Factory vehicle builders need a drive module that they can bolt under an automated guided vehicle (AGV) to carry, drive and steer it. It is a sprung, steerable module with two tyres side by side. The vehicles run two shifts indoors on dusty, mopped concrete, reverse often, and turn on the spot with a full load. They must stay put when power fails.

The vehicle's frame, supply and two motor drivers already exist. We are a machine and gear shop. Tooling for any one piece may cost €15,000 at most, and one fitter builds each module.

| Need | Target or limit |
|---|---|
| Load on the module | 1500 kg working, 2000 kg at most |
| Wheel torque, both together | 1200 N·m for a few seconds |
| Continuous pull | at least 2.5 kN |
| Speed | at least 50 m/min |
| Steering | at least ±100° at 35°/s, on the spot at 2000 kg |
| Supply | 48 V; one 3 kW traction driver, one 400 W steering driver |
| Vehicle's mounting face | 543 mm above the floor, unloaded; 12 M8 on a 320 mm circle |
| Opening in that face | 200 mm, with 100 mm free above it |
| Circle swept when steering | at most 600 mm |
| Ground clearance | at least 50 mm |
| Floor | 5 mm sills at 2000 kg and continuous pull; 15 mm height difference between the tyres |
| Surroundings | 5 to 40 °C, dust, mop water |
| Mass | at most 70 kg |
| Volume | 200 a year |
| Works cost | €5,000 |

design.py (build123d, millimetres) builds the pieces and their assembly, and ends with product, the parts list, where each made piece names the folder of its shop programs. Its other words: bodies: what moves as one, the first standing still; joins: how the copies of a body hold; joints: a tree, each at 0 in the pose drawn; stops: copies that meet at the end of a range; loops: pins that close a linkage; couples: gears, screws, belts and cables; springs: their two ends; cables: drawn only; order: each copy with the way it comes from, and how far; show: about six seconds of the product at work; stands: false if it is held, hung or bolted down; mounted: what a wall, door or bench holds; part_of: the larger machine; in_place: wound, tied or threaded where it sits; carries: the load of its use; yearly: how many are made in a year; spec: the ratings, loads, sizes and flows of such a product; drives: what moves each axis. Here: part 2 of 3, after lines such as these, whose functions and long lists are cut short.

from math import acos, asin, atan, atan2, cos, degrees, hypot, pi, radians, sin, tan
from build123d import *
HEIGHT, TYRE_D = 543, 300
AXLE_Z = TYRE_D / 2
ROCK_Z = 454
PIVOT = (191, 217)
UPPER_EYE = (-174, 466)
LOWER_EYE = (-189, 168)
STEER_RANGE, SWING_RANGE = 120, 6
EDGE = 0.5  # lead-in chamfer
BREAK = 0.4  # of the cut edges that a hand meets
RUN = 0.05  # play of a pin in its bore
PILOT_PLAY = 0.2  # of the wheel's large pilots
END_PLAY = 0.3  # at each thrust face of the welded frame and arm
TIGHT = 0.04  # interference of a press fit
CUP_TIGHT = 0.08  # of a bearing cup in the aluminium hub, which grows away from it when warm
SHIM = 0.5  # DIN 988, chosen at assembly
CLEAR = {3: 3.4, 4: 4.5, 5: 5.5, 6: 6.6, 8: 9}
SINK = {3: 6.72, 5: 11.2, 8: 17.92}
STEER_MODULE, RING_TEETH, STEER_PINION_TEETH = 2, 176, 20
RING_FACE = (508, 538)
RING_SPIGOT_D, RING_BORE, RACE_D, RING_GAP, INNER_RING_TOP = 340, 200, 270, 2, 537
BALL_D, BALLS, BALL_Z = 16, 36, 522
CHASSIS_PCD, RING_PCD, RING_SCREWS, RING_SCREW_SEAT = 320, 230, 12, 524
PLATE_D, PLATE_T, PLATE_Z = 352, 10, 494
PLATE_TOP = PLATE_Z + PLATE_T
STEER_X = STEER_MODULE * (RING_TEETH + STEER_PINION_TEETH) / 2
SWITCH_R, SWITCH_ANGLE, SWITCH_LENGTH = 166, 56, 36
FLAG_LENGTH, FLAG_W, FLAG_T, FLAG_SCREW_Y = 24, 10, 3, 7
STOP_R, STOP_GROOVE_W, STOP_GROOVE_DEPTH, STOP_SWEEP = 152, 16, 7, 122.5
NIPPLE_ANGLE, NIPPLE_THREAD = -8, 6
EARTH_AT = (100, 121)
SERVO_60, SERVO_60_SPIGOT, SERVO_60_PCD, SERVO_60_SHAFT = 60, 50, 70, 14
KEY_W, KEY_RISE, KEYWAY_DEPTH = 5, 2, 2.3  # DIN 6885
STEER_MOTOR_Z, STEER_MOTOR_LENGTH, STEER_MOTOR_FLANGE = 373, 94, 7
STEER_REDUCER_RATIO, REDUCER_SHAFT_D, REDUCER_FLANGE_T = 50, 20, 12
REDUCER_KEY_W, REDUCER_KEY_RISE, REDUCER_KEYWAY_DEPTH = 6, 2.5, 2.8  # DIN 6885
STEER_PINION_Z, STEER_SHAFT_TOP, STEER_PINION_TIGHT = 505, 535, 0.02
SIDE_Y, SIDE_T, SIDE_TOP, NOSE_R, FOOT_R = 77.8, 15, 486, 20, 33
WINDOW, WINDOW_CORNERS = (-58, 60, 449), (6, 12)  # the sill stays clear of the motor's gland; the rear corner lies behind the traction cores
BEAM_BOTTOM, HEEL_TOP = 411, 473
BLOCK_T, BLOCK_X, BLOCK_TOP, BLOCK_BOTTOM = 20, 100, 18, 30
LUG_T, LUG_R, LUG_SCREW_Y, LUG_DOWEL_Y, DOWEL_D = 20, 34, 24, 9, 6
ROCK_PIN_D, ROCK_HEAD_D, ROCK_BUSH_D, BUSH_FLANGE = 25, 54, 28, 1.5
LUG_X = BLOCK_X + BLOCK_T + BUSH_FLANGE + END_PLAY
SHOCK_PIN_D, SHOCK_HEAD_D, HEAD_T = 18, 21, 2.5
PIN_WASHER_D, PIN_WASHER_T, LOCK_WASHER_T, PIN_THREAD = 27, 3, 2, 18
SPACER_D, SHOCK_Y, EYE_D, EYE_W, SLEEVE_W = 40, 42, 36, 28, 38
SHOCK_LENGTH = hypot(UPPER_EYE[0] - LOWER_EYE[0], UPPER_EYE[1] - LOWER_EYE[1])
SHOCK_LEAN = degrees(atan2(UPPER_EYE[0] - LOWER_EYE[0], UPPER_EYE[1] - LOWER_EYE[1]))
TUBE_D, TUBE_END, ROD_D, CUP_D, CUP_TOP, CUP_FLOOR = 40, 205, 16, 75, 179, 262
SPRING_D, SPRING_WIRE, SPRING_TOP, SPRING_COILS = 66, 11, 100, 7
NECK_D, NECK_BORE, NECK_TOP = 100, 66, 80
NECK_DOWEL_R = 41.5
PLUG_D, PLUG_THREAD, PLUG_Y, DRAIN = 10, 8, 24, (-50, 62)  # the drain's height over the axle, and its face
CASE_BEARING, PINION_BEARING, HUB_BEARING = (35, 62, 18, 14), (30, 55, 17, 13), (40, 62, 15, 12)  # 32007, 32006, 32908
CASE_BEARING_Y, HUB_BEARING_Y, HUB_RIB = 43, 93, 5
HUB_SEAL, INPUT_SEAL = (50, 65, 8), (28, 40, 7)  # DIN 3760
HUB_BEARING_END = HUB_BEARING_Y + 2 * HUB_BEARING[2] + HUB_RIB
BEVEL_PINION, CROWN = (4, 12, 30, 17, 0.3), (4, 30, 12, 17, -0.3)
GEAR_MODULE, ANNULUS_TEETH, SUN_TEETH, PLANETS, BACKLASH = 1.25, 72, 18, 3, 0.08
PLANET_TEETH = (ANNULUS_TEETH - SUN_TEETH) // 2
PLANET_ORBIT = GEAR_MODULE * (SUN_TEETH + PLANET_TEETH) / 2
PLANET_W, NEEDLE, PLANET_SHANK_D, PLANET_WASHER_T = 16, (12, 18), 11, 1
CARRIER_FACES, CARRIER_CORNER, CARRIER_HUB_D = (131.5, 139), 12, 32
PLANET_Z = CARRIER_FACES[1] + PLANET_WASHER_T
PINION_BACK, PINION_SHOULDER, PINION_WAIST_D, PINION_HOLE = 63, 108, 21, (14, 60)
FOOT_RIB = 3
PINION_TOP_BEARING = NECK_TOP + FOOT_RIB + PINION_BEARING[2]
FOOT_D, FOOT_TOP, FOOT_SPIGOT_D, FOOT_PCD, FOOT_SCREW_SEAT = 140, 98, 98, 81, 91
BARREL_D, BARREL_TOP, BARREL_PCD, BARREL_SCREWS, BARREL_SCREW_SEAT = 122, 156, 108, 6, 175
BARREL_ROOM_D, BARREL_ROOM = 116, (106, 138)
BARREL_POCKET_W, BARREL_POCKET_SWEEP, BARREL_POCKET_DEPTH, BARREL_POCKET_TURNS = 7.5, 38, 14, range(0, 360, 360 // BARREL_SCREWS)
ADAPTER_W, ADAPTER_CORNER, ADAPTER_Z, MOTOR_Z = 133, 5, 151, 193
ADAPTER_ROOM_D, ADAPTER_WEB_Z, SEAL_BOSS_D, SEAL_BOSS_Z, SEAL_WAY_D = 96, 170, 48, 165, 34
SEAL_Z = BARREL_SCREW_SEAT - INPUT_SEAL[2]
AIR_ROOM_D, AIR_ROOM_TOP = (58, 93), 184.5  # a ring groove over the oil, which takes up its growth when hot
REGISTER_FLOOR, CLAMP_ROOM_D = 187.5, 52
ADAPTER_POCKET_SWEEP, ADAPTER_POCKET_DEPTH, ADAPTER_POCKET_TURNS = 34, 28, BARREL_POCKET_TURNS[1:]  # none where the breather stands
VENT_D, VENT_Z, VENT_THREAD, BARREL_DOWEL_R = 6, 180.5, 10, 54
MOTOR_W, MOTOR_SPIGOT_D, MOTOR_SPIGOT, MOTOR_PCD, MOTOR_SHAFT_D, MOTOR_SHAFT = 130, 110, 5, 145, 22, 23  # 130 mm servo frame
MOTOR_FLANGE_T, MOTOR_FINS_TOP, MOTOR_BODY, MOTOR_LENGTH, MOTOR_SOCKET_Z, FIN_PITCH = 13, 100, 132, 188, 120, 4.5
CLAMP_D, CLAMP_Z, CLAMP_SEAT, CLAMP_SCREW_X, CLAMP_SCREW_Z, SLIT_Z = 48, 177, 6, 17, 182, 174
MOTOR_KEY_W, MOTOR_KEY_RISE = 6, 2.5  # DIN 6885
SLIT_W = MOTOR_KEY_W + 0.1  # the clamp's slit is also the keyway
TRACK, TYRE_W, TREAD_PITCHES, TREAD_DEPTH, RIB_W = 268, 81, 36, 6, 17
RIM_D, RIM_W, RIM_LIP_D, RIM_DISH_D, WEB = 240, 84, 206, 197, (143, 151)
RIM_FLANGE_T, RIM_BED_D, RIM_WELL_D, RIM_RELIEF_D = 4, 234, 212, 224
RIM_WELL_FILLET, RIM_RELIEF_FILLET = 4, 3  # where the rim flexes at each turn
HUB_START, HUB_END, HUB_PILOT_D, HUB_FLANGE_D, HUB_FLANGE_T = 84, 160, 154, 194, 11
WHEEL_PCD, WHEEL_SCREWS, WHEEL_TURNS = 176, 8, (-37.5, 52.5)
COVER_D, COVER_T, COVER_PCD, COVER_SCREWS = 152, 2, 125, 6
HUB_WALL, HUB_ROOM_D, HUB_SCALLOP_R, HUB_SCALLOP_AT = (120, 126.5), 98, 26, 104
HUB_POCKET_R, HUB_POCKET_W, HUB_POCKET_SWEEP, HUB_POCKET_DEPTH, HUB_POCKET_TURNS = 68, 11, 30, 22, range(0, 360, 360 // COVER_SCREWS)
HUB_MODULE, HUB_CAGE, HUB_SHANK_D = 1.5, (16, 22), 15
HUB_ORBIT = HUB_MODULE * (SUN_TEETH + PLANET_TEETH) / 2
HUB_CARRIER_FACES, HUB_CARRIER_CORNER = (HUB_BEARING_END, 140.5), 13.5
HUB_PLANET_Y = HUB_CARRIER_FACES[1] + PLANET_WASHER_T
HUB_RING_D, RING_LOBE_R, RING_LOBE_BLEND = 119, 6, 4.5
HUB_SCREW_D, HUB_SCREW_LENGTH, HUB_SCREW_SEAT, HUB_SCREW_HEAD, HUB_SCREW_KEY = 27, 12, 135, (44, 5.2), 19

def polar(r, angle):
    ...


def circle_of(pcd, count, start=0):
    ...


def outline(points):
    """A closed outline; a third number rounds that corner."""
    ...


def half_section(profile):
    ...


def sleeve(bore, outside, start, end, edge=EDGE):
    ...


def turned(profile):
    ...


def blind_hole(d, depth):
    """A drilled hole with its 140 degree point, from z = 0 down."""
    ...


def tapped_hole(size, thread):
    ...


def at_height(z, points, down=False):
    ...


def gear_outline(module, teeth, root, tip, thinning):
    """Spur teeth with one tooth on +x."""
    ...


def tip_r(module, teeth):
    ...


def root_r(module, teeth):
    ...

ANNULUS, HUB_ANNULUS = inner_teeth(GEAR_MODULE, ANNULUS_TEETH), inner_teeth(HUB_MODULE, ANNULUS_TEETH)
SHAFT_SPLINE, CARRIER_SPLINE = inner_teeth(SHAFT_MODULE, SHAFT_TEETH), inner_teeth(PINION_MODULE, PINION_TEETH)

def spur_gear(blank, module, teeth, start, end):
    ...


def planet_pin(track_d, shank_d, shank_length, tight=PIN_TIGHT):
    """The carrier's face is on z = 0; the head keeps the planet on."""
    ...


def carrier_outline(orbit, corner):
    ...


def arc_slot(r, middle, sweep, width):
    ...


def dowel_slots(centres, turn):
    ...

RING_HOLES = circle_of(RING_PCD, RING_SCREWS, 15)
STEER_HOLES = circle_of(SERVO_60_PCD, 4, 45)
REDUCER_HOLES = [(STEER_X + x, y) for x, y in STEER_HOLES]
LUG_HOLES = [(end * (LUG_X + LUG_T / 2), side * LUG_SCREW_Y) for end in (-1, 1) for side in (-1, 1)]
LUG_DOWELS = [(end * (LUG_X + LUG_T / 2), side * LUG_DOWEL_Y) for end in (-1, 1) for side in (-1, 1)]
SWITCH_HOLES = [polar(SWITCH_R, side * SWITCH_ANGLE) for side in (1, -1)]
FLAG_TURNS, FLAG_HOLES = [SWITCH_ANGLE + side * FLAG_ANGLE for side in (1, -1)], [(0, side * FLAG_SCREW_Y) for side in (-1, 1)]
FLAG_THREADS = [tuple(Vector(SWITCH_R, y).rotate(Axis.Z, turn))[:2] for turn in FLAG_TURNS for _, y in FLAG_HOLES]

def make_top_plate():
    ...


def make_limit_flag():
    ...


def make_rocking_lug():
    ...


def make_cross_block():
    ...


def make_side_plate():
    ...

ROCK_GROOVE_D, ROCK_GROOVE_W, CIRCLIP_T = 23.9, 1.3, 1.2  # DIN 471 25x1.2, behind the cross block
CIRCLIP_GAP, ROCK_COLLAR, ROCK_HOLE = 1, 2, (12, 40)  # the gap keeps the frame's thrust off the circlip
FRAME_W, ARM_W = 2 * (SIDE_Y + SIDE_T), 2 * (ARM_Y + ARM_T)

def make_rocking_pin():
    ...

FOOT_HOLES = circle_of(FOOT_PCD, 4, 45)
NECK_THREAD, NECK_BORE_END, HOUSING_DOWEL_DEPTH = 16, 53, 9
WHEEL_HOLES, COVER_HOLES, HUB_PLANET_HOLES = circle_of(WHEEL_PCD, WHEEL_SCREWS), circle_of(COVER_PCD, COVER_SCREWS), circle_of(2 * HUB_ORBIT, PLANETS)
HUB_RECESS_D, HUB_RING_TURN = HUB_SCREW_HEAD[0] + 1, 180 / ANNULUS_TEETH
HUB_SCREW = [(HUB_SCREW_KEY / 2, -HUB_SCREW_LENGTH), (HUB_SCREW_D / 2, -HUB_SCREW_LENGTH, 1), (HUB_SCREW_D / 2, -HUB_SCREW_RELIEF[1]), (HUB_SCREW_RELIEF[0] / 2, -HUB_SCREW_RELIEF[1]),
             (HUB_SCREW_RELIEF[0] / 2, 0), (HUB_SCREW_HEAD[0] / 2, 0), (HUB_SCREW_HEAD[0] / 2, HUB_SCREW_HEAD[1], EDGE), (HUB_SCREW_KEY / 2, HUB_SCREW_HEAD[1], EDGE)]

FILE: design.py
def make_hub_screw():
    """It clamps carrier, cones and shims on the spindle. A 19 mm key reaches it between the planets, and the half shaft passes through it."""
    with BuildPart() as part:
        revolve(half_section(HUB_SCREW), Axis.Z)
        with BuildSketch():
            RegularPolygon(HUB_SCREW_KEY / 2 + RUN, 6, major_radius=False)
        extrude(amount=HUB_SCREW_LENGTH, both=True, mode=Mode.SUBTRACT)
    return part.part


def ring_outline(play=0):
    """The lobes drive the hub, and the cover's screws pass through them."""
    with BuildSketch() as sketch:
        Circle(HUB_RING_D / 2 + play)
        with Locations(*COVER_HOLES):
            Circle(RING_LOBE_R + play)
        fillet(vertices().filter_by(lambda v: abs(hypot(v.X, v.Y) - HUB_RING_D / 2 - play) < 0.01), RING_LOBE_BLEND - play)
    return sketch.sketch


def make_hub_ring():
    with BuildPart() as part:
        extrude(Plane.XY.offset(HUB_PLANET_Y) * ring_outline(-RUN / 2), HUB_END - HUB_PLANET_Y, dir=(0, 0, 1))
        extrude(Rot(0, 0, HUB_RING_TURN) * gear_outline(*HUB_ANNULUS), HUB_END, dir=(0, 0, 1), mode=Mode.SUBTRACT)
        with Locations(*at_height(HUB_END, COVER_HOLES)):
            Hole(CLEAR[5] / 2)
    return part.part


# ================================================================ wheels
HUB_BACK, HUB_CUP_R, HUB_PILOT_R = WEB[0] - HUB_FLANGE_T, (HUB_BEARING[1] - CUP_TIGHT) / 2, (HUB_PILOT_D - PILOT_PLAY) / 2
HUB_RIB_FACES = (HUB_BEARING_Y + HUB_BEARING[2], HUB_BEARING_END - HUB_BEARING[2])
HUB_SHOULDER_R = HUB_ORBIT + tip_r(HUB_MODULE, PLANET_TEETH) + 1  # the ring's seat lies outside the planets' tips
HUB = [(HUB_SEAL[1] / 2, HUB_START, 1), (36.5, HUB_START, EDGE), (36.5, HUB_BEARING_Y - 1), (38, HUB_BEARING_Y + 1), (38, HUB_WALL[0], 0, 4), (55, HUB_WALL[0], 3), (55, HUB_BACK, 0, 4),
       (HUB_FLANGE_D / 2, HUB_BACK), (HUB_FLANGE_D / 2, WEB[0]), (HUB_PILOT_R, WEB[0]), (HUB_PILOT_R, HUB_END, EDGE), (HUB_RING_D / 2, HUB_END), (HUB_RING_D / 2, HUB_PLANET_Y),
       (HUB_SHOULDER_R, HUB_PLANET_Y), (HUB_SHOULDER_R, HUB_BACK + HUB_SHOULDER_R - HUB_ROOM_D / 2), (HUB_ROOM_D / 2, HUB_BACK),
       (HUB_ROOM_D / 2, HUB_WALL[1], 0, 2), (HUB_CUP_R, HUB_WALL[1], EDGE), (HUB_CUP_R, HUB_RIB_FACES[1]),
       (HUB_BEARING[1] / 2 - 3, HUB_RIB_FACES[1]), (HUB_BEARING[1] / 2 - 3, HUB_RIB_FACES[0]), (HUB_CUP_R, HUB_RIB_FACES[0]),
       (HUB_CUP_R, HUB_START + HUB_SEAL[2], EDGE), (HUB_SEAL[1] / 2, HUB_START + HUB_SEAL[2])]
HUB_SCALLOPS = circle_of(2 * HUB_SCALLOP_AT, WHEEL_SCREWS, 180 / WHEEL_SCREWS)
RIM_FACES = ((TRACK - RIM_W) / 2, (TRACK + RIM_W) / 2)
RIM_BED, RIM_WELL = (RIM_FACES[0] + RIM_FLANGE_T, RIM_FACES[1] - RIM_FLANGE_T), WEB[0] + 3  # the tyre lies between two flanges
RIM_RELIEF = (RIM_FACES[0] + 5, WEB[0] - 3)
TYRE_SEAT = [(RIM_D / 2, RIM_BED[0]), (RIM_BED_D / 2, RIM_BED[0]), (RIM_BED_D / 2, RIM_WELL),
             (RIM_WELL_D / 2, RIM_WELL, 0, RIM_WELL_FILLET), (RIM_WELL_D / 2, RIM_BED[1], 0, RIM_WELL_FILLET), (RIM_D / 2, RIM_BED[1])]
RIM = [(RIM_LIP_D / 2, RIM_FACES[0], 1), (RIM_D / 2, RIM_FACES[0], EDGE), *TYRE_SEAT, (RIM_D / 2, RIM_FACES[1], EDGE), (RIM_LIP_D / 2, RIM_FACES[1], 0, 3),
       (RIM_DISH_D / 2, WEB[1], 0, 2), (HUB_PILOT_D / 2, WEB[1], EDGE), (HUB_PILOT_D / 2, WEB[0], 1), (RIM_LIP_D / 2, WEB[0], 0, 3),
       (RIM_LIP_D / 2, RIM_RELIEF[1]), (RIM_RELIEF_D / 2, RIM_RELIEF[1], 0, RIM_RELIEF_FILLET), (RIM_RELIEF_D / 2, RIM_RELIEF[0]), (RIM_LIP_D / 2, RIM_RELIEF[0])]


def hub_pocket():
    """Between two of the cover's screws."""
    return arc_slot(HUB_POCKET_R, 180 / COVER_SCREWS, HUB_POCKET_SWEEP, HUB_POCKET_W)


def make_hub():
    with BuildPart() as part:
        revolve(half_section(HUB), Axis.Z)
        extrude(Plane.XY.offset(HUB_PLANET_Y) * ring_outline(), HUB_END - HUB_PLANET_Y, dir=(0, 0, 1), mode=Mode.SUBTRACT)
        for turn in HUB_POCKET_TURNS:
            extrude(Location((0, 0, HUB_END), turn) * hub_pocket(), HUB_POCKET_DEPTH, dir=(0, 0, -1), mode=Mode.SUBTRACT)
        with Locations(*at_height(WEB[0], HUB_SCALLOPS)):
            Hole(HUB_SCALLOP_R)
        for size, points in ((8, WHEEL_HOLES), (5, COVER_HOLES)):
            with Locations(*at_height(WEB[0], points)):
                Hole(size / 2)
    return part.part


def make_rim():
    with BuildPart() as part:
        revolve(half_section(RIM), Axis.Z)
        with Locations(*at_height(WEB[1], WHEEL_HOLES)):
            Hole(CLEAR[8] / 2)
    return part.part


def make_hub_cover():
    with BuildPart() as part:
        with BuildSketch():
            Circle(COVER_D / 2)
            with Locations(*COVER_HOLES):
                Circle(CLEAR[5] / 2, mode=Mode.SUBTRACT)
        extrude(amount=COVER_T)
    return part.part


def tread_groove(line, width, floor):
    """A zigzag groove; line gives (along the tread, across it) and floor the radius that it is cut down to."""
    points = [(s - width / 2, *rest) for s, *rest in line] + [(s + width / 2, *rest) for s, *rest in line[::-1]]
    return extrude(Plane.YZ.offset(floor) * outline(points), TYRE_D / 2 + 2 - floor, dir=(1, 0, 0))


def make_tyre():
    r, half, rib = TYRE_D / 2, TYRE_W / 2, RIB_W / 2
    lug_gap = tread_groove([(-1, rib + 1), (6, 18, 3), (-2, 28, 4), (4, 35, 4), (6, half + 3)], 6.5, r - TREAD_DEPTH - 5)
    sipe = tread_groove([(12, rib + 1), (18, 18), (12, 27), (16, 34)], 0.8, r - TREAD_DEPTH)
    rib_cut = tread_groove([(6.5, -rib - 1), (6.5, rib + 1)], 2, r - 3)
    with BuildPart() as part:
        with BuildSketch(Plane.XZ):
            with BuildLine():
                ThreePointArc((r - 7, half - 4), (r, 0), (r - 7, 4 - half))
                ThreePointArc((r - 7, 4 - half), (r - 19, -half - 0.5), (RIM_D / 2, -half))
                Polyline((RIM_D / 2, -half), *[(seat, y - TRACK / 2) for seat, y, *_ in TYRE_SEAT], (RIM_D / 2, half))
                ThreePointArc((RIM_D / 2, half), (r - 19, half + 0.5), (r - 7, half - 4))
            make_face()
            fillet(vertices().group_by(Axis.X)[0], RIM_WELL_FILLET)
            with Locations((r, rib + 1.5), (r, -rib - 1.5)):
                Rectangle(2 * TREAD_DEPTH, 3, mode=Mode.SUBTRACT)
            with Locations((r, rib / 2.5), (r, -rib / 2.5)):
                Rectangle(3, 1, mode=Mode.SUBTRACT)
        revolve(axis=Axis.Z)
        with PolarLocations(0, TREAD_PITCHES, 2):
            add([lug_gap, sipe, rib_cut, *[Rot(180, 0, -180 / TREAD_PITCHES) * cut for cut in (lug_gap, sipe)]], mode=Mode.SUBTRACT)
    return part.part


# ================================================================ planetary reducer; origin on the axle
BARREL_HOLES, MOTOR_HOLES = circle_of(BARREL_PCD, BARREL_SCREWS, 30), circle_of(MOTOR_PCD, 4, 45)
NECK_DOWELS, BARREL_DOWELS = circle_of(2 * NECK_DOWEL_R, 2, 90), circle_of(2 * BARREL_DOWEL_R, 2)  # they take the annulus's torque
MOTOR_THREAD, COUNTERBORE = 20, {6: 11, 8: 14}
FOOT = [(PINION_BEARING[1] / 2, PINION_BACK + 2, EDGE), ((NECK_BORE - RUN) / 2, PINION_BACK + 2, 1), ((NECK_BORE - RUN) / 2, NECK_TOP), (FOOT_D / 2, NECK_TOP, EDGE),
        (FOOT_D / 2, FOOT_TOP, EDGE), ((FOOT_SPIGOT_D - RUN) / 2, FOOT_TOP), ((FOOT_SPIGOT_D - RUN) / 2, FOOT_TOP + 2.5, EDGE), (PINION_BEARING[1] / 2, FOOT_TOP + 2.5, EDGE),
        (PINION_BEARING[1] / 2, NECK_TOP + FOOT_RIB), (PINION_BEARING[1] / 2 - 3, NECK_TOP + FOOT_RIB), (PINION_BEARING[1] / 2 - 3, NECK_TOP + SHIM),
        (PINION_BEARING[1] / 2, NECK_TOP + SHIM)]
BARREL = [(FOOT_SPIGOT_D / 2, FOOT_TOP, EDGE), (BARREL_D / 2 - RUN, FOOT_TOP, EDGE), (BARREL_D / 2 - RUN, BARREL_TOP, EDGE), (ANNULUS[2], BARREL_TOP, EDGE),
          (ANNULUS[2], BARREL_ROOM[1]), (BARREL_ROOM_D / 2, BARREL_ROOM[1]), (BARREL_ROOM_D / 2, BARREL_ROOM[0]), (FOOT_SPIGOT_D / 2, BARREL_ROOM[0])]
ADAPTER_BORE = [(0, ADAPTER_Z), (BARREL_D / 2 + EDGE, ADAPTER_Z), (BARREL_D / 2, ADAPTER_Z + EDGE), (BARREL_D / 2, BARREL_TOP), (ADAPTER_ROOM_D / 2, BARREL_TOP),
                (ADAPTER_ROOM_D / 2, ADAPTER_WEB_Z), (SEAL_BOSS_D / 2, ADAPTER_WEB_Z), (SEAL_BOSS_D / 2, SEAL_BOSS_Z), (SEAL_WAY_D / 2, SEAL_BOSS_Z), (SEAL_WAY_D / 2, SEAL_Z),
                (INPUT_SEAL[1] / 2, SEAL_Z), (INPUT_SEAL[1] / 2, BARREL_SCREW_SEAT, EDGE), (CLAMP_ROOM_D / 2, BARREL_SCREW_SEAT), (CLAMP_ROOM_D / 2, REGISTER_FLOOR),
                (MOTOR_SPIGOT_D / 2, REGISTER_FLOOR), (MOTOR_SPIGOT_D / 2, MOTOR_Z - EDGE), (MOTOR_SPIGOT_D / 2 + EDGE, MOTOR_Z), (0, MOTOR_Z)]


def make_foot_flange():
    with BuildPart() as part:
        revolve(half_section(FOOT), Axis.Z)
        with Locations(*at_height(FOOT_TOP + 2.5, FOOT_HOLES)):
            CounterBoreHole(CLEAR[8] / 2, COUNTERBORE[8] / 2, FOOT_TOP + 2.5 - FOOT_SCREW_SEAT)
        with Locations(*at_height(FOOT_TOP, BARREL_HOLES)):
            Hole(6 / 2)
        with Locations(*at_height(NECK_TOP, NECK_DOWELS, down=True), *at_height(FOOT_TOP, BARREL_DOWELS)):
            add(blind_hole(DOWEL_D, HOUSING_DOWEL_DEPTH), mode=Mode.SUBTRACT)
    return part.part


def barrel_pocket(sweep=BARREL_POCKET_SWEEP):
    """Between two screws, behind the teeth."""
    return arc_slot(BARREL_PCD / 2, 0, sweep, BARREL_POCKET_W)


def make_barrel():
    with BuildPart() as part:
        revolve(half_section(BARREL), Axis.Z)
        extrude(gear_outline(*ANNULUS), BARREL_TOP, dir=(0, 0, 1), mode=Mode.SUBTRACT)
        for turn in BARREL_POCKET_TURNS:
            extrude(Location((0, 0, BARREL_TOP), turn) * barrel_pocket(), BARREL_POCKET_DEPTH, dir=(0, 0, -1), mode=Mode.SUBTRACT)
        with Locations(*at_height(BARREL_TOP, BARREL_HOLES)):
            Hole(CLEAR[6] / 2)
        extrude(dowel_slots(BARREL_DOWELS, 0), BARREL_ROOM[0], dir=(0, 0, 1), mode=Mode.SUBTRACT)  # radial, since the spigot centres it
    return part.part


def adapter_outline():
    with BuildSketch() as sketch:
        Rectangle(ADAPTER_W, ADAPTER_W)
        chamfer(sketch.vertices(), ADAPTER_CORNER)
    return sketch.sketch


def make_adapter():
    with BuildPart() as part:
        extrude(Plane.XY.offset(ADAPTER_Z) * adapter_outline(), MOTOR_Z - ADAPTER_Z)
        chamfer(part.edges().filter_by(Plane.XY), BREAK)
        revolve(half_section(ADAPTER_BORE), Axis.Z, mode=Mode.SUBTRACT)
        revolve(half_section(sleeve(*AIR_ROOM_D, ADAPTER_WEB_Z, AIR_ROOM_TOP, 0)), Axis.Z, mode=Mode.SUBTRACT)
        for turn in ADAPTER_POCKET_TURNS:
            extrude(Location((0, 0, BARREL_TOP), turn) * barrel_pocket(ADAPTER_POCKET_SWEEP), ADAPTER_POCKET_DEPTH, dir=(0, 0, 1), mode=Mode.SUBTRACT)
        with Locations(*at_height(MOTOR_Z, BARREL_HOLES)):
            CounterBoreHole(CLEAR[6] / 2, COUNTERBORE[6] / 2, MOTOR_Z - BARREL_SCREW_SEAT)
        with Locations(*at_height(MOTOR_Z, MOTOR_HOLES)):
            add(tapped_hole(8, MOTOR_THREAD), mode=Mode.SUBTRACT)
        with Locations(Location((ADAPTER_W / 2, 0, VENT_Z), (0, 90, 0))):
            add(tapped_hole(PLUG_D, VENT_THREAD), mode=Mode.SUBTRACT)
            Cylinder(VENT_D / 2, (ADAPTER_W - AIR_ROOM_D[1]) / 2 + 1, align=(Align.CENTER, Align.CENTER, Align.MAX), mode=Mode.SUBTRACT)
    return part.part


SUN_R, SUN_HUB_TOP, SUN_NECK_D = tip_r(GEAR_MODULE, SUN_TEETH), MOTOR_Z - MOTOR_SPIGOT - 0.5, 18
INPUT_SUN = [(0, PLANET_Z), (SUN_R, PLANET_Z, EDGE), (SUN_R, PLANET_Z + PLANET_W), (SUN_NECK_D / 2, PLANET_Z + PLANET_W), (SUN_NECK_D / 2, SEAL_Z),
             (INPUT_SEAL[0] / 2, SEAL_Z, 1), (INPUT_SEAL[0] / 2, CLAMP_Z), (CLAMP_D / 2, CLAMP_Z, EDGE), (CLAMP_D / 2, SUN_HUB_TOP, EDGE),
             (MOTOR_SHAFT_D / 2, SUN_HUB_TOP, EDGE), (MOTOR_SHAFT_D / 2, MOTOR_Z - MOTOR_SHAFT), (0, MOTOR_Z - MOTOR_SHAFT)]
FIRST_PLANET = sleeve(NEEDLE[1], 2 * tip_r(GEAR_MODULE, PLANET_TEETH), 0, PLANET_W)
FIRST_PLANET_PIN = planet_pin(NEEDLE[0], PLANET_SHANK_D, CARRIER_FACES[1] - CARRIER_FACES[0])
CARRIER_R, PINION_TURN = PLANET_ORBIT + CARRIER_CORNER + 0.5, 180 / BEVEL_PINION[1]
OUTPUT_CARRIER = [(CARRIER_SPLINE[2], PINION_SHOULDER, EDGE), (CARRIER_HUB_D / 2, PINION_SHOULDER, EDGE), (CARRIER_HUB_D / 2, CARRIER_FACES[0], 0, 2),
                  (CARRIER_R, CARRIER_FACES[0]), (CARRIER_R, CARRIER_FACES[1]), (CARRIER_SPLINE[2], CARRIER_FACES[1], EDGE)]
PLANET_HOLES = circle_of(2 * PLANET_ORBIT, PLANETS)


def make_input_sun():
    with BuildPart() as part:
        add(spur_gear(INPUT_SUN, GEAR_MODULE, SUN_TEETH, PLANET_Z, PLANET_Z + PLANET_W))
        with BuildSketch(Plane.XY.offset(SLIT_Z)):
            Rectangle(CLAMP_D + 2, SLIT_W)
        extrude(amount=MOTOR_SHAFT, mode=Mode.SUBTRACT)
        for side in (-1, 1):
            with Locations(Location((side * CLAMP_SCREW_X, CLAMP_SEAT, CLAMP_SCREW_Z), (-90, 0, 0))):
                Cylinder(4, CLAMP_D / 2, align=(Align.CENTER, Align.CENTER, Align.MIN), mode=Mode.SUBTRACT)
                Cylinder(CLEAR[4] / 2, CLAMP_SEAT, align=(Align.CENTER, Align.CENTER, Align.MAX), mode=Mode.SUBTRACT)
                Cylinder(4 / 2, CLAMP_D, align=(Align.CENTER, Align.CENTER, Align.MAX), mode=Mode.SUBTRACT)
    return part.part


def make_first_planet():
    return spur_gear(FIRST_PLANET, GEAR_MODULE, PLANET_TEETH, 0, PLANET_W)


def make_first_planet_pin():
    return turned(FIRST_PLANET_PIN)


def make_output_carrier():
    """It floats on the bevel pinion's spline, between the pinion's shoulder and the sun."""
    with BuildPart() as part:
        revolve(half_section(OUTPUT_CARRIER), Axis.Z)
        extrude(carrier_outline(PLANET_ORBIT, CARRIER_CORNER), PLANET_Z, dir=(0, 0, 1), mode=Mode.INTERSECT)
        extrude(Rot(0, 0, PINION_TURN) * gear_outline(*CARRIER_SPLINE), PLANET_Z, dir=(0, 0, 1), mode=Mode.SUBTRACT)
        with Locations(*at_height(CARRIER_FACES[1], PLANET_HOLES)):
            Hole(PLANET_SHANK_D / 2)
    return part.part


STEER_PINION_SEAT, STEER_PINION_TOP, STEER_PINION_R = STEER_SHAFT_TOP + 0.5, RING_FACE[1] + 1, tip_r(STEER_MODULE, STEER_PINION_TEETH)
STEER_PINION = [(REDUCER_SHAFT_D / 2, STEER_PINION_Z, EDGE), (16, STEER_PINION_Z, EDGE), (16, RING_FACE[0] - 1), (STEER_PINION_R, RING_FACE[0] - 1, EDGE),
                (STEER_PINION_R, STEER_PINION_TOP, EDGE), (13.5, STEER_PINION_TOP, EDGE), (13.5, STEER_PINION_SEAT), (REDUCER_SHAFT_D / 2, STEER_PINION_SEAT)]
STEER_PINION = [(r, z - PLATE_Z, *c) for r, z, *c in STEER_PINION]
KEYWAY_TOP = REDUCER_SHAFT_D / 2 + REDUCER_KEYWAY_DEPTH


def make_steering_pinion():
    with BuildPart() as part:
        add(spur_gear(STEER_PINION, STEER_MODULE, STEER_PINION_TEETH, RING_FACE[0] - 1 - PLATE_Z, STEER_PINION_TOP - PLATE_Z))
        Box(KEYWAY_TOP, REDUCER_KEY_W, STEER_PINION_TOP - PLATE_Z, align=(Align.MIN, Align.CENTER, Align.MIN), mode=Mode.SUBTRACT)
    return part.part


# ================================================================ bought units
NIPPLE = Rot(0, 0, NIPPLE_ANGLE) * Location((RING_BORE / 2, 0, BALL_Z), (0, -90, 0))


def raceway():
    with BuildSketch(Plane.XZ) as sketch:
        with Locations((RACE_D / 2, BALL_Z)):
            Circle(BALL_D / 2 + 0.03)
    return sketch.sketch


def make_geared_ring():
    bore = (RACE_D + RING_GAP) / 2
    with BuildPart() as part:
        extrude(Plane.XY.offset(RING_FACE[0]) * gear_outline(STEER_MODULE, RING_TEETH, root_r(STEER_MODULE, RING_TEETH), tip_r(STEER_MODULE, RING_TEETH), 2 * BACKLASH),
                RING_FACE[1] - RING_FACE[0], dir=(0, 0, 1))
        revolve(half_section([(0, RING_FACE[1]), (RING_SPIGOT_D / 2, RING_FACE[1]), (RING_SPIGOT_D / 2, HEIGHT, 1), (0, HEIGHT)]), Axis.Z)
        revolve(half_section([(0, PLATE_TOP), (bore, PLATE_TOP), (bore, INNER_RING_TOP + 1), (bore + 5, HEIGHT), (0, HEIGHT)]), Axis.Z, mode=Mode.SUBTRACT)
        revolve(raceway(), Axis.Z, mode=Mode.SUBTRACT)
        with Locations(*at_height(HEIGHT, circle_of(CHASSIS_PCD, RING_SCREWS))):
            Hole(8 / 2, 18)
        for size, points in ((8, [(-STOP_R, 0)]), (3, FLAG_THREADS)):
            with Locations(*at_height(RING_FACE[0], points)):
                Hole(size / 2, 14)
    return part.part


def make_inner_ring():
    outside = (RACE_D - RING_GAP) / 2
    with BuildPart() as part:
        revolve(half_section([(RING_BORE / 2, PLATE_TOP, 1), (outside, PLATE_TOP, 1), (outside, INNER_RING_TOP + 1, EDGE), (outside - 7, INNER_RING_TOP + 1),
                              (outside - 7, INNER_RING_TOP - 1), (RING_BORE / 2, INNER_RING_TOP - 1, 1)]), Axis.Z)
        revolve(raceway(), Axis.Z, mode=Mode.SUBTRACT)
        with Locations(*at_height(INNER_RING_TOP, RING_HOLES)):
            CounterBoreHole(CLEAR[8] / 2, COUNTERBORE[8] / 2, INNER_RING_TOP - RING_SCREW_SEAT)
        with Locations(NIPPLE):
            Cylinder(10 / 2, 1, align=(Align.CENTER, Align.CENTER, Align.MIN), mode=Mode.SUBTRACT)
            CounterBoreHole(3 / 2, 6 / 2, NIPPLE_THREAD + 2, (RACE_D - RING_BORE) / 2)
    return part.part


def make_grease_nipple():  # DIN 71412
    with BuildPart() as part:
        add(hexagon(7, 3, 6, NIPPLE_THREAD))
        revolve(half_section([(0, 3), (2.9, 3), (2, 5), (3.25, 7.5, 0, 1.5), (2, 10), (0, 10)]), Axis.Z)
    return part.part


def make_ball_row():
    with BuildPart() as part:
        revolve(half_section(sleeve(RACE_D - 1, RACE_D + 1, BALL_Z - 3, BALL_Z + 3, 0)), Axis.Z)
        with Locations(*at_height(BALL_Z, circle_of(RACE_D, BALLS, 5))):
            Sphere(BALL_D / 2)
    return part.part


def make_ring_seal():
    return turned(sleeve(RACE_D - RING_GAP, RACE_D + RING_GAP + 0.6, 0, 3, 0))


def taper_cone(d, outside, width, cup):
    """Inner ring with its rollers; its back face is on z = 0."""
    return turned([(d / 2, 0, EDGE), (d / 2 + 4, 0), (d / 2 + 4, 2), (outside / 2 - 2.6, width - cup), (outside / 2 - 4.6, width - 1.5), (d / 2 + 3, width - 1), (d / 2 + 3, width),
                   (d / 2, width)])


def taper_ring(d, outside, width, cup):
    """The inner ring alone."""
    return turned([(d / 2, 0, EDGE), (d / 2 + 5, 0), (d / 2 + 5, width - cup - 0.05), (d / 2 + 4, width - cup - 0.05), (d / 2 + 2.5, width - 1.45), (d / 2 + 3, width - 1.45),
                   (d / 2 + 3, width), (d / 2, width)])


def taper_rollers(d, outside, width, cup):
    return turned([(d / 2 + 4.05, width - cup), (outside / 2 - 2.6, width - cup), (outside / 2 - 4.6, width - 1.5), (d / 2 + 2.55, width - 1.5)])


def taper_cup(d, outside, width, cup):
    return turned([(outside / 2 - 2.55, width - cup), (outside / 2, width - cup), (outside / 2, width, EDGE), (outside / 2 - 4.55, width), (outside / 2 - 4.55, width - 1.5)])


def o_ring(bore, cord):
    with BuildPart() as part:
        Torus((bore + cord) / 2, cord / 2)
    return part.part


def lip_seal(bore, outside, width):
    return turned([(bore / 2, 2), (bore / 2 + 2, 0), (outside / 2, 0), (outside / 2, width), (outside / 2 - 1.5, width), (outside / 2 - 1.5, 1.5),
                   (bore / 2 + 2.5, 1.5), (bore / 2 + 2.5, width - 2), (bore / 2, width - 2)])


def flanged_bush(bore, outside, length):  # ISO 3547
    return turned([(bore / 2, -BUSH_FLANGE, 0, 1), (bore / 2 + 5, -BUSH_FLANGE), (bore / 2 + 5, 0), ((outside + TIGHT) / 2, 0), ((outside + TIGHT) / 2, length, EDGE), (bore / 2, length)])


def make_locknut():  # sizes of KM6
    with BuildPart() as part:
        revolve(half_section([(PINION_BEARING[0] / 2, 0), (19, 0), (22.5, 2), (22.5, 7), (PINION_BEARING[0] / 2, 7)]), Axis.Z)
        with PolarLocations(22.5, 4):
            Box(4, 5, 20, mode=Mode.SUBTRACT)
    return part.part


def make_lock_washer():  # DIN 127, pressed flat
    with BuildPart() as part:
        revolve(half_section(sleeve(8.2, 14.8, 0, LOCK_WASHER_T, 0.2)), Axis.Z)
        Box(10, 0.8, 10, align=(Align.MIN, Align.CENTER, Align.CENTER), mode=Mode.SUBTRACT)
    return part.part


def make_circlip():  # DIN 471 25x1.2, seated in its groove
    r = ROCK_GROOVE_D / 2
    eyes = [(side * 2.7, r + 2) for side in (-1, 1)]
    with BuildPart() as part:
        with BuildSketch():
            with Locations((0, -0.7)):
                Circle(r + 2.3)
            with Locations((0, r + 1.2)):
                RectangleRounded(10.4, 6.4, 2)
            Circle(r, mode=Mode.SUBTRACT)
            Rectangle(1.4, 2 * r, align=(Align.CENTER, Align.MIN), mode=Mode.SUBTRACT)
            with Locations(*eyes):
                Circle(1, mode=Mode.SUBTRACT)
        extrude(amount=CIRCLIP_T)
    return part.part


def socket_screw(size, length):  # ISO 4762
    head = {4: 7, 5: 8.5, 6: 10, 8: 13}[size]
    return driven([(0, -length), (size / 2, -length, 0.6), (size / 2, 0), (head / 2, 0), (head / 2, size, size / 10), (0, size)], {4: 3, 5: 4, 6: 5, 8: 6}[size], size, 0.55 * size)


def button_screw(size, length):  # ISO 7380
    head, high = {5: (9.5, 2.75), 6: (10.5, 3.3), 8: (14, 4.4)}[size]
    dome = [(head / 2, 0.15 * high), (0.4 * head, high, 0, 0.85 * high)]
    return driven([(0, -length), (size / 2, -length, 0.6), (size / 2, 0), (head / 2, 0), *dome, (0, high)], {5: 3, 6: 4, 8: 5}[size], high, 0.6 * high)


def sunk_screw(size, length):  # ISO 10642
    return driven([(0, -length), (size / 2, -length, size / 10), (size / 2, (size - SINK[size]) / 2), (SINK[size] / 2, 0), (0, 0)], {3: 2, 5: 3, 8: 5}[size], 0, 0.44 * size)

def set_screw(size, length):  # ISO 4026
    return driven([(0, -length), (size / 2, -length, 0.6), (size / 2, 0), (0, 0)], size / 2, 0, 5)


def driven(profile, key, top, depth):
    """A turned screw with a hexagon socket."""
    with BuildPart() as part:
        revolve(half_section(profile), Axis.Z)
        with BuildSketch(Plane.XY.offset(top)):
            RegularPolygon(key / 2, 6, major_radius=False)
        extrude(amount=-depth, mode=Mode.SUBTRACT)
    return part.part


def hexagon(across, height, size, length=0):
    """A hexagon bolt or plug of that length; without a length, a nut."""
    with BuildPart() as part:
        with BuildSketch():
            RegularPolygon(across / 2, 6, major_radius=False)
        extrude(amount=height)
        if length:
            revolve(half_section([(0, 0), (size / 2, 0), (size / 2, -length, 0.6), (0, -length)]), Axis.Z)
        else:
            Hole(size / 2)
    return part.part


def washer(bore, outside, thickness):
    return turned(sleeve(bore, outside, 0, thickness, 0))


def dowel(length):  # ISO 2338
    return turned([(0, 0), (DOWEL_D / 2, 0, 0.6), (DOWEL_D / 2, length, 0.6), (0, length)])


def make_motor_case():
    """Finned case, end shields, rear cap and power socket of the traction servo; mounting face on z = 0."""
    half = MOTOR_W / 2
    with BuildPart() as part:
        with BuildSketch():
            RectangleRounded(MOTOR_W, MOTOR_W, 9)
        extrude(amount=MOTOR_FLANGE_T)
        with BuildSketch(Plane.XY.offset(MOTOR_FLANGE_T)) as barrel:
            Rectangle(MOTOR_W - 2, MOTOR_W - 2)
            with GridLocations(MOTOR_W - 6, MOTOR_W - 6, 2, 2):
                RectangleRounded(42, 42, 12, mode=Mode.SUBTRACT)
        extrude(amount=MOTOR_BODY - MOTOR_FLANGE_T)
        with BuildSketch(Plane.XY.offset(MOTOR_FLANGE_T)):
            with Locations(*[(side * half, k * FIN_PITCH) for side in (-1, 1) for k in range(-8, 9)]):
                Rectangle(12, 2.4)
            with Locations(*[(k * FIN_PITCH, side * half) for side in (-1, 1) for k in range(-8, 9) if abs(k) > 4]):
                Rectangle(2.4, 16)
        extrude(amount=MOTOR_FINS_TOP - MOTOR_FLANGE_T, mode=Mode.SUBTRACT)
        with BuildSketch(Plane.XY.offset(MOTOR_BODY)):
            RegularPolygon(50, 8, major_radius=False, rotation=22.5)
            fillet(vertices(), 8)
        extrude(amount=MOTOR_LENGTH - MOTOR_BODY)
        fillet(part.edges().group_by(Axis.Z)[-1], 3)
        Cylinder(MOTOR_SPIGOT_D / 2 - 0.01, MOTOR_SPIGOT, align=(Align.CENTER, Align.CENTER, Align.MAX))
        with BuildSketch(Plane.XZ.offset(half - 1)):
            with Locations((-4, MOTOR_SOCKET_Z)):
                RectangleRounded(36, 26, 3)
        extrude(amount=8)
        with Locations(Location((-4, -half - 7, MOTOR_SOCKET_Z), (90, 0, 0))):  # an M20 gland, and the four screws of its flange
            add(hexagon(22, 5, 14))
            add(turned([(0, 0), (9, 0), (9, 11, 0, 2), (0, 11)]))
            with GridLocations(28, 18, 2, 2):
                add(driven([(0, 0), (2.75, 0), (2.75, 2, 0, 1), (0, 2)], 2, 2, 1.2))
        revolve(half_section([(0, -MOTOR_SPIGOT), (12.6, -MOTOR_SPIGOT), (12.6, 0), (26, 0), (26, 15), (56, 15), (56, 118), (20, 118), (20, 130), (12, 130), (12, 134),
                              (45, 134), (45, 162), (30, 162), (30, MOTOR_LENGTH - 3), (0, MOTOR_LENGTH - 3)]), Axis.Z, mode=Mode.SUBTRACT)
        with Locations(*at_height(MOTOR_FLANGE_T, MOTOR_HOLES)):
            Hole(CLEAR[8] / 2, MOTOR_FLANGE_T)
    return part.part


def keyed_shaft(profile, d, key_from, key_to, width=KEY_W, rise=KEY_RISE):
    with BuildPart() as part:
        revolve(half_section(profile), Axis.Z)
        with Locations((d / 2 + rise, 0, key_from)):
            Box(width, width - 0.02, key_to - key_from, align=(Align.MAX, Align.CENTER, Align.MIN))
    return part.part


def make_motor_rotor():
    return keyed_shaft([(0, -MOTOR_SHAFT), (MOTOR_SHAFT_D / 2, -MOTOR_SHAFT, 1), (MOTOR_SHAFT_D / 2, -MOTOR_SPIGOT), (12.5, -MOTOR_SPIGOT), (12.5, 15), (16, 15), (16, 28), (31, 28),
                        (31, 105), (12, 105), (12, 118), (8.5, 118), (8.5, 160), (4.5, 160), (4.5, 176), (0, 176)],
                       MOTOR_SHAFT_D, CLAMP_Z - MOTOR_Z, -MOTOR_SPIGOT - 1, MOTOR_KEY_W, MOTOR_KEY_RISE)


def make_motor_stator():
    return turned([(36, 17, 3), (52, 17, 3), (52, 28), (56, 28), (56, 105), (52, 105), (52, 116, 3), (36, 116, 3), (36, 105), (31.6, 105), (31.6, 28), (36, 28)])


def make_steering_motor():
    """Mounting face on z = 0, body below."""
    with BuildPart() as part:
        with BuildSketch():
            RectangleRounded(SERVO_60, SERVO_60, 4)
        extrude(amount=-STEER_MOTOR_LENGTH)
        with BuildSketch(Plane.XY.offset(-STEER_MOTOR_FLANGE)):
            with GridLocations(SERVO_60, SERVO_60, 2, 2):
                RectangleRounded(21, 21, 5)
        extrude(amount=-STEER_MOTOR_LENGTH, mode=Mode.SUBTRACT)
        with BuildSketch(Plane.XY.offset(-STEER_MOTOR_LENGTH + 20)):
            Rectangle(SERVO_60 + 2, SERVO_60 + 2)
            Rectangle(SERVO_60 - 1.5, SERVO_60 - 1.5, mode=Mode.SUBTRACT)
        extrude(amount=1, mode=Mode.SUBTRACT)
        Cylinder(SERVO_60_SPIGOT / 2 - 0.01, 3, align=(Align.CENTER, Align.CENTER, Align.MIN))
        with Locations((0, SERVO_60 / 2, -24), (0, SERVO_60 / 2, -STEER_MOTOR_LENGTH + 10)):
            Box(18, 12, 14)
        revolve(half_section([(0, 3), (7.55, 3), (7.55, -12), (15.5, -12), (15.5, -62), (5.05, -62), (5.05, -84), (0, -84)]), Axis.Z, mode=Mode.SUBTRACT)
        with Locations(*STEER_HOLES):
            Hole(CLEAR[5] / 2, STEER_MOTOR_FLANGE)
    return part.part


def make_steering_rotor():
    return keyed_shaft([(0, -83), (5, -83), (5, -61.9), (15, -61.9), (15, -12.1), (7.5, -12.1), (7.5, 4), (SERVO_60_SHAFT / 2, 4), (SERVO_60_SHAFT / 2, 30, EDGE), (0, 30)],
                       SERVO_60_SHAFT, 8, 28)


REDUCER_LENGTH = PLATE_Z - STEER_MOTOR_Z


def make_steering_reducer():
    """Output face on z = 0, body below."""
    with BuildPart() as part:
        Cylinder(SERVO_60 / 2, REDUCER_LENGTH, align=(Align.CENTER, Align.CENTER, Align.MAX))
        for top, thickness in ((0, REDUCER_FLANGE_T), (34 - REDUCER_LENGTH, 34)):
            with BuildSketch(Plane.XY.offset(top)):
                RectangleRounded(SERVO_60 + 2, SERVO_60 + 2, 4)
            extrude(amount=-thickness)
        Cylinder(SERVO_60_SPIGOT / 2 - 0.01, PLATE_T, align=(Align.CENTER, Align.CENTER, Align.MIN))  # the nose holds the front bearing
        revolve(half_section([(0, PLATE_T), (12.55, PLATE_T), (12.55, -36), (22, -36), (22, -80), (13.05, -80), (13.05, 5 - REDUCER_LENGTH), (8, 5 - REDUCER_LENGTH),
                              (8, 4 - REDUCER_LENGTH), (SERVO_60_SPIGOT / 2, 4 - REDUCER_LENGTH), (SERVO_60_SPIGOT / 2, -REDUCER_LENGTH), (0, -REDUCER_LENGTH)]),
                Axis.Z, mode=Mode.SUBTRACT)
        with Locations(*STEER_HOLES):
            Hole(5 / 2, REDUCER_FLANGE_T)
        with Locations(*at_height(-REDUCER_LENGTH, STEER_HOLES)):
            Hole(5 / 2, 12)
        with Locations((0, 0, 5 - REDUCER_LENGTH)):
            Hole(11, 2)
    return part.part


def make_reducer_output():
    shoulder, end, r = STEER_PINION_Z - PLATE_Z, STEER_SHAFT_TOP - PLATE_Z, (REDUCER_SHAFT_D + STEER_PINION_TIGHT) / 2
    return keyed_shaft([(0, -79.9), (21.5, -79.9), (21.5, -36.1), (12.5, -36.1), (12.5, shoulder), (r, shoulder), (r, end, EDGE), (3, end), (3, end - 14), (0, end - 14)],
                       REDUCER_SHAFT_D, shoulder + 1, end - 1, REDUCER_KEY_W, REDUCER_KEY_RISE)


def make_reducer_input():
    with BuildPart() as part:
        revolve(half_section([(SERVO_60_SHAFT / 2, 5.1), (13, 5.1), (13, REDUCER_LENGTH - 80), (0, REDUCER_LENGTH - 80), (0, 30), (SERVO_60_SHAFT / 2, 30)]), Axis.Z)
        Box(SERVO_60_SHAFT / 2 + KEYWAY_DEPTH, KEY_W, 30, align=(Align.MIN, Align.CENTER, Align.MIN), mode=Mode.SUBTRACT)
    return part.part


def swung(point, angle):
    """A point of the arm in the side view, with the arm raised by that angle."""
    x, z, a = point[0] - PIVOT[0], point[1] - PIVOT[1], radians(angle)
    return PIVOT[0] + x * cos(a) + z * sin(a), PIVOT[1] - x * sin(a) + z * cos(a)


STROKE = SHOCK_LENGTH - (Vector(swung(LOWER_EYE, SWING_RANGE)) - Vector(UPPER_EYE)).length
EYE_BORE, PISTON_Z = 30, TUBE_END - 22


def shock_eye(z):
    with BuildSketch(Plane.XZ) as sketch:
        with Locations((0, z)):
            Circle(EYE_D / 2)
    return sketch.sketch


def weld_bead(r, z):
    with BuildPart() as part:
        with Locations((0, 0, z)):
            Torus(r, 3.5)
    return part.part


def make_shock_tube():
    """Damper tube with its eye and preload collar; the eye's centre is the origin."""
    r = TUBE_D / 2
    with BuildPart() as part:
        revolve(half_section([(0, -12), (11, -12), (14, -22), (r, -25, 0, 5), (r, -31), (r - 0.5, -31.5), (r, -32), (r, -67), (32, -67, 0, 2),
                              (32, -72), (30, -72), (30, -74), (CUP_D / 2 - 1, -74, 0, 2), (CUP_D / 2 - 1, -86, 0, 1),
                              (34.5, -86), (34, -SPRING_TOP, 0, 1), (r, -SPRING_TOP), (r, -TUBE_END, 1), (ROD_D / 2 + 0.05, -TUBE_END), (ROD_D / 2 + 0.05, -PISTON_Z),
                              (r - 3, -PISTON_Z), (r - 3, -32), (0, -32)]), Axis.Z)
        with Locations((0, 0, -78)):
            with PolarLocations(CUP_D / 2, 6):
                Box(8, 7, 9, mode=Mode.SUBTRACT)
        extrude(shock_eye(0), EYE_W / 2, both=True)
        add(weld_bead(10, 0.8 - EYE_D / 2))
        with Locations(Rot(90, 0, 0)):
            Hole(EYE_BORE / 2)
    return part.part


def make_shock_rod():
    """Piston, rod, spring cup and lower eye, fully extended."""
    r, under = CUP_D / 2, -CUP_FLOOR - 3
    with BuildPart() as part:
        revolve(half_section([(0, 14 - PISTON_Z), (TUBE_D / 2 - 3.05, 14 - PISTON_Z), (TUBE_D / 2 - 3.05, -PISTON_Z), (ROD_D / 2, -PISTON_Z), (ROD_D / 2, -CUP_FLOOR),
                              (r - 1.5, -CUP_FLOOR), (r - 1.5, -CUP_TOP), (r, -CUP_TOP), (r, under, 0, 2), (0, under)]), Axis.Z)
        with BuildSketch(Plane.XY.offset(under)):
            RegularPolygon(8.5, 6, major_radius=False)
        extrude(amount=-SHOCK_LENGTH - under + 12)
        extrude(shock_eye(-SHOCK_LENGTH), EYE_W / 2, both=True)
        add(weld_bead(8, EYE_D / 2 - 0.5 - SHOCK_LENGTH))
        with Locations(Location((0, 0, -SHOCK_LENGTH), (90, 0, 0))):
            Hole(EYE_BORE / 2)
    return part.part


def make_shock_spring():
    """Right-hand coil with closed, ground ends, from z = 0 up."""
    length, r, end_turn = CUP_FLOOR - SPRING_TOP, (SPRING_D - SPRING_WIRE) / 2, SPRING_WIRE + 0.6
    turns, pitch = SPRING_COILS + 2, (length - 2 * end_turn - 2) / SPRING_COILS

    def rise(turn):
        return 1 + end_turn * (min(turn, 1) + max(turn - turns + 1, 0)) + pitch * min(max(turn - 1, 0), SPRING_COILS)

    with BuildPart() as part:
        with BuildLine() as coil:
            Spline(*[(*polar(r, 30 * k), rise(k / 12)) for k in range(12 * turns + 1)])
        with BuildSketch(Plane(coil.line @ 0, z_dir=coil.line % 0)):
            Circle(SPRING_WIRE / 2)
        sweep(is_frenet=True)
        Box(2 * SPRING_D, 2 * SPRING_D, length, align=(Align.CENTER, Align.CENTER, Align.MIN), mode=Mode.INTERSECT)
    return part.part


def make_shock_bumper():
    return turned([(ROD_D / 2, -CUP_FLOOR), (19, -CUP_FLOOR), (16, -TUBE_END - STROKE, 0, 3), (ROD_D / 2, -TUBE_END - STROKE)])


def make_eye_bush():
    half = [(SHOCK_PIN_D / 2, SLEEVE_W / 2), (13, SLEEVE_W / 2), (13, EYE_W / 2 + 3), (17, EYE_W / 2 + 3, 0, 2), (17, EYE_W / 2 + 0.1), (EYE_BORE / 2, EYE_W / 2 + 0.1)]
    return turned(half + [(r, -z, *c) for r, z, *c in half[::-1]])


def make_limit_switch():
    return turned([(0, 0), (4, 0), (4, -SWITCH_LENGTH + 5), (3, -SWITCH_LENGTH + 5), (2.5, -SWITCH_LENGTH), (0, -SWITCH_LENGTH)])


PLUG_LENGTH, POWER_PLUG_LENGTH = 58, 30
JUNCTION_D, JUNCTION_LENGTH, JUNCTION_Z, JUNCTION_RISE, JUNCTION_TIES = 24, 54, 566, 9, (7, 28)
STRAP_X, STRAP_W, STRAP_T = 0, 4.8, 1.2


def make_cable_tie():
    """Round the far side plate's beam, with the switch's lead outside it and the steering cables inside."""
    outer, sill = SIDE_Y + SIDE_T, WINDOW[2]
    loop = outline([(SIDE_Y, BEAM_BOTTOM), (outer, BEAM_BOTTOM), (outer + 4.5, sill, 2), (SIDE_Y - 7.5, sill, 3.5), (SIDE_Y - 6.5, sill - 13, 3)])
    with BuildPart() as part:
        with BuildSketch(Plane.YZ):
            offset(loop, STRAP_T)
            with Locations((outer - 4, BEAM_BOTTOM - 3)):
                Rectangle(8, 6)
            add(loop, mode=Mode.SUBTRACT)
        extrude(amount=STRAP_W / 2, both=True)
    return part.part


def make_plug_body():
    return turned([(0, 0), (4, 0), (7, 2), (7, 18), (11.5, 18), (11.5, PLUG_LENGTH - 18), (9, PLUG_LENGTH - 18),
                   (9, PLUG_LENGTH), (7, PLUG_LENGTH), (7, PLUG_LENGTH - 6), (0, PLUG_LENGTH - 6)])


def make_plug_gland_nut():
    with BuildPart() as part:
        revolve(half_section([(7, 2), (13.5, 2, 0, 5), (13.5, 18, 1), (7, 18)]), Axis.Z)
        with BuildSketch():
            Circle(15)
            RegularPolygon(12, 6, major_radius=False, mode=Mode.SUBTRACT)
        extrude(amount=14, mode=Mode.SUBTRACT)
    return part.part


def make_plug_coupling_nut():
    start = PLUG_LENGTH - 18
    with BuildPart() as part:
        revolve(half_section([(9, start), (14.5, start, 3), (14.5, PLUG_LENGTH, 1), (9, PLUG_LENGTH)]), Axis.Z)
        with Locations((0, 0, start + 9)):
            with PolarLocations(14.5, 8):
                Box(2, 4, 11, mode=Mode.SUBTRACT)
    return part.part


def make_power_plug():
    with BuildPart() as part:
        with BuildSketch():
            RegularPolygon(13, 6, major_radius=False)
        extrude(amount=9)
        revolve(half_section([(0, 9), (17, 9, 1), (17, 14), (19, 14), (19, 16), (22, 16, 1), (22, POWER_PLUG_LENGTH, 1), (18, POWER_PLUG_LENGTH), (18, 20), (0, 20)]), Axis.Z)
    return part.part


def make_harness_junction():
    """All leads are potted in it under a shrunk sleeve and two ties; one cable leaves it for each plug."""
    r = JUNCTION_D / 2
    with BuildPart() as part:
        revolve(half_section([(0, 0), (r, 0, 0, 2), (r, JUNCTION_LENGTH, 0, 2), (0, JUNCTION_LENGTH)]), Axis.Z)
        with Locations(*[(0, 0, z) for z in JUNCTION_TIES]):
            Cylinder(r + STRAP_T, STRAP_W)
            with Locations((0, r + 2)):
                Box(7, 6, 7)
    return part.part


# ================================================================ places
def across(point, y, way=1):
    """On an axis across the module through a point of the side view; z points to +y or -y, x points up."""
    return Plane((point[0], y, point[1]), x_dir=(0, 0, 1), z_dir=(0, way, 0)).location


def side_view(y):
    """For a plate drawn in the side view, whose +y face lies at y."""
    return Plane.XZ.offset(-y).location


def fore_aft(x, way):
    """On the rocking axis; z points to +x or -x, y points up."""
    return Plane((x, 0, ROCK_Z), x_dir=(0, way, 0), z_dir=(way, 0, 0)).location


def along(start, way):
    return Plane(start, z_dir=way).location


SIDES = (-1, 1)
FLIP = Rot(180, 0, 0)
STACK = Pos(0, 0, AXLE_Z)
MOTOR = STACK * Pos(0, 0, MOTOR_Z)
NEAR, FAR = AXLES = [across((0, AXLE_Z), 0, side) for side in SIDES]
WHEELS = [axle * Rot(0, 0, turn) for axle, turn in zip(AXLES, WHEEL_TURNS)]
SHOCKS = [Location((UPPER_EYE[0], side * SHOCK_Y, UPPER_EYE[1]), (0, SHOCK_LEAN, 0)) for side in SIDES]
PLANET_PLACES = [STACK * Rot(0, 0, 360 * k / PLANETS) * Pos(PLANET_ORBIT, 0, CARRIER_FACES[1]) for k in range(PLANETS)]
HUB_PLANET_PLACES = [axle * Rot(0, 0, 360 * k / PLANETS) * Pos(HUB_ORBIT, 0, HUB_CARRIER_FACES[1]) for axle in AXLES for k in range(PLANETS)]
FLAGS = [Rot(0, 0, turn) * Pos(SWITCH_R, 0, RING_FACE[0]) * FLIP for turn in FLAG_TURNS]
PIN_ENDS = [across(PIVOT, FRAME_W / 2 + END_PLAY), across(UPPER_EYE, FRAME_W / 2 + END_PLAY), across(LOWER_EYE, ARM_W / 2 + END_PLAY)]
HUB_BEARINGS = [axle * place for axle in AXLES for place in (Pos(0, 0, HUB_BEARING_Y), Pos(0, 0, HUB_BEARING_END) * FLIP)]
PINION_BEARINGS = [STACK * Pos(0, 0, PINION_BACK), STACK * Pos(0, 0, PINION_TOP_BEARING) * FLIP]
STEER_OUTPUT = Pos(STEER_X, 0, PLATE_Z) * Rot(0, 0, 180 / STEER_PINION_TEETH)
STEER_INPUT = Pos(STEER_X, 0, STEER_MOTOR_Z)
PLUG_STARTS = [((115, 6, 558), (0.8, -0.6, 0)), ((112, -30, 586), (0.2, -0.83, -0.52))]
POWER_PLUG_START = ((134, 29, 576), (0.65, 0.75, 0.1))
JUNCTION = Plane((0, 0, JUNCTION_Z), x_dir=(0, 1, 0), z_dir=(cos(radians(JUNCTION_RISE)), 0, sin(radians(JUNCTION_RISE))))
PLUGS = [along(*start) for start in PLUG_STARTS]


def each(places, piece):
    return [place * piece for place in places]


def on_both(bases, places):
    return [base * place for base in bases for place in places]


if __name__ == "__main__":
    assembly = Compound(children=[
        Location() * make_geared_ring(),  # Geared ring-1
        Location() * make_inner_ring(),  # Inner ring-1
        Location() * make_ball_row(),  # Ball row-1
        *each([Pos(0, 0, RING_FACE[0]), Pos(0, 0, INNER_RING_TOP - 3)], make_ring_seal()),  # Ring seal
        *each(at_height(RING_SCREW_SEAT, RING_HOLES), socket_screw(8, 30)),  # Ring screw
        Pos(-STOP_R, 0, RING_FACE[0]) * FLIP * socket_screw(8, 12),  # Stop screw-1
        *each(FLAGS, make_limit_flag()),  # Limit flag
        *each(on_both(FLAGS, at_height(FLAG_T, FLAG_HOLES)), sunk_screw(3, 10)),  # Flag screw
        NIPPLE * make_grease_nipple(),  # Grease nipple-1
        Pos(0, 0, PLATE_Z) * make_top_plate(),  # Top plate-1
        Pos(*SWITCH_HOLES[0], PLATE_TOP) * make_limit_switch(),  # Limit switch-1
        Pos(*SWITCH_HOLES[0], PLATE_Z) * FLIP * hexagon(13, 4, 8),  # Switch nut-1
        Pos(*EARTH_AT, PLATE_Z) * FLIP * socket_screw(6, 10),  # Earth screw-1
        *each([fore_aft(end * LUG_X, end) for end in SIDES], make_rocking_lug()),  # Rocking lug
        *each(at_height(PLATE_TOP, LUG_HOLES), sunk_screw(8, 25)),  # Lug screw
        *each(at_height(PLATE_Z - 8, LUG_DOWELS), dowel(16)),  # Lug dowel
        *each([fore_aft(end * LUG_X, end) for end in SIDES], flanged_bush(ROCK_PIN_D, ROCK_BUSH_D, LUG_T)),  # Rocking bush
        Pos(STEER_X, 0, PLATE_Z) * make_steering_reducer(),  # Steering reducer-1
        STEER_OUTPUT * make_reducer_output(),  # Reducer output-1
        STEER_INPUT * make_reducer_input(),  # Reducer input-1
        *each(at_height(PLATE_TOP, REDUCER_HOLES), sunk_screw(5, 20)),  # Reducer screw
        STEER_INPUT * make_steering_motor(),  # Steering motor-1
        STEER_INPUT * make_steering_rotor(),  # Steering rotor-1
        *each(at_height(STEER_MOTOR_Z - STEER_MOTOR_FLANGE, REDUCER_HOLES, down=True), socket_screw(5, 16)),  # Steering motor screw
        STEER_OUTPUT * make_steering_pinion(),  # Steering pinion-1
        Pos(STEER_X, 0, STEER_PINION_SEAT) * washer(6.4, 25, 1.5),  # Pinion washer-1
        Pos(STEER_X, 0, STEER_PINION_SEAT + 1.5) * button_screw(6, 12),  # Pinion screw-1
        *each([side_view(-SIDE_Y), side_view(SIDE_Y + SIDE_T)], make_side_plate()),  # Side plate
        *each([fore_aft(end * BLOCK_X, end) for end in SIDES], make_cross_block()),  # Cross block
        *each([fore_aft(end * (LUG_X + LUG_T + END_PLAY), -end) for end in SIDES], make_rocking_pin()),  # Rocking pin
        *each([fore_aft(end * (BLOCK_X - CIRCLIP_GAP - ROCK_GROOVE_W), end) for end in SIDES], make_circlip()),  # Pin circlip
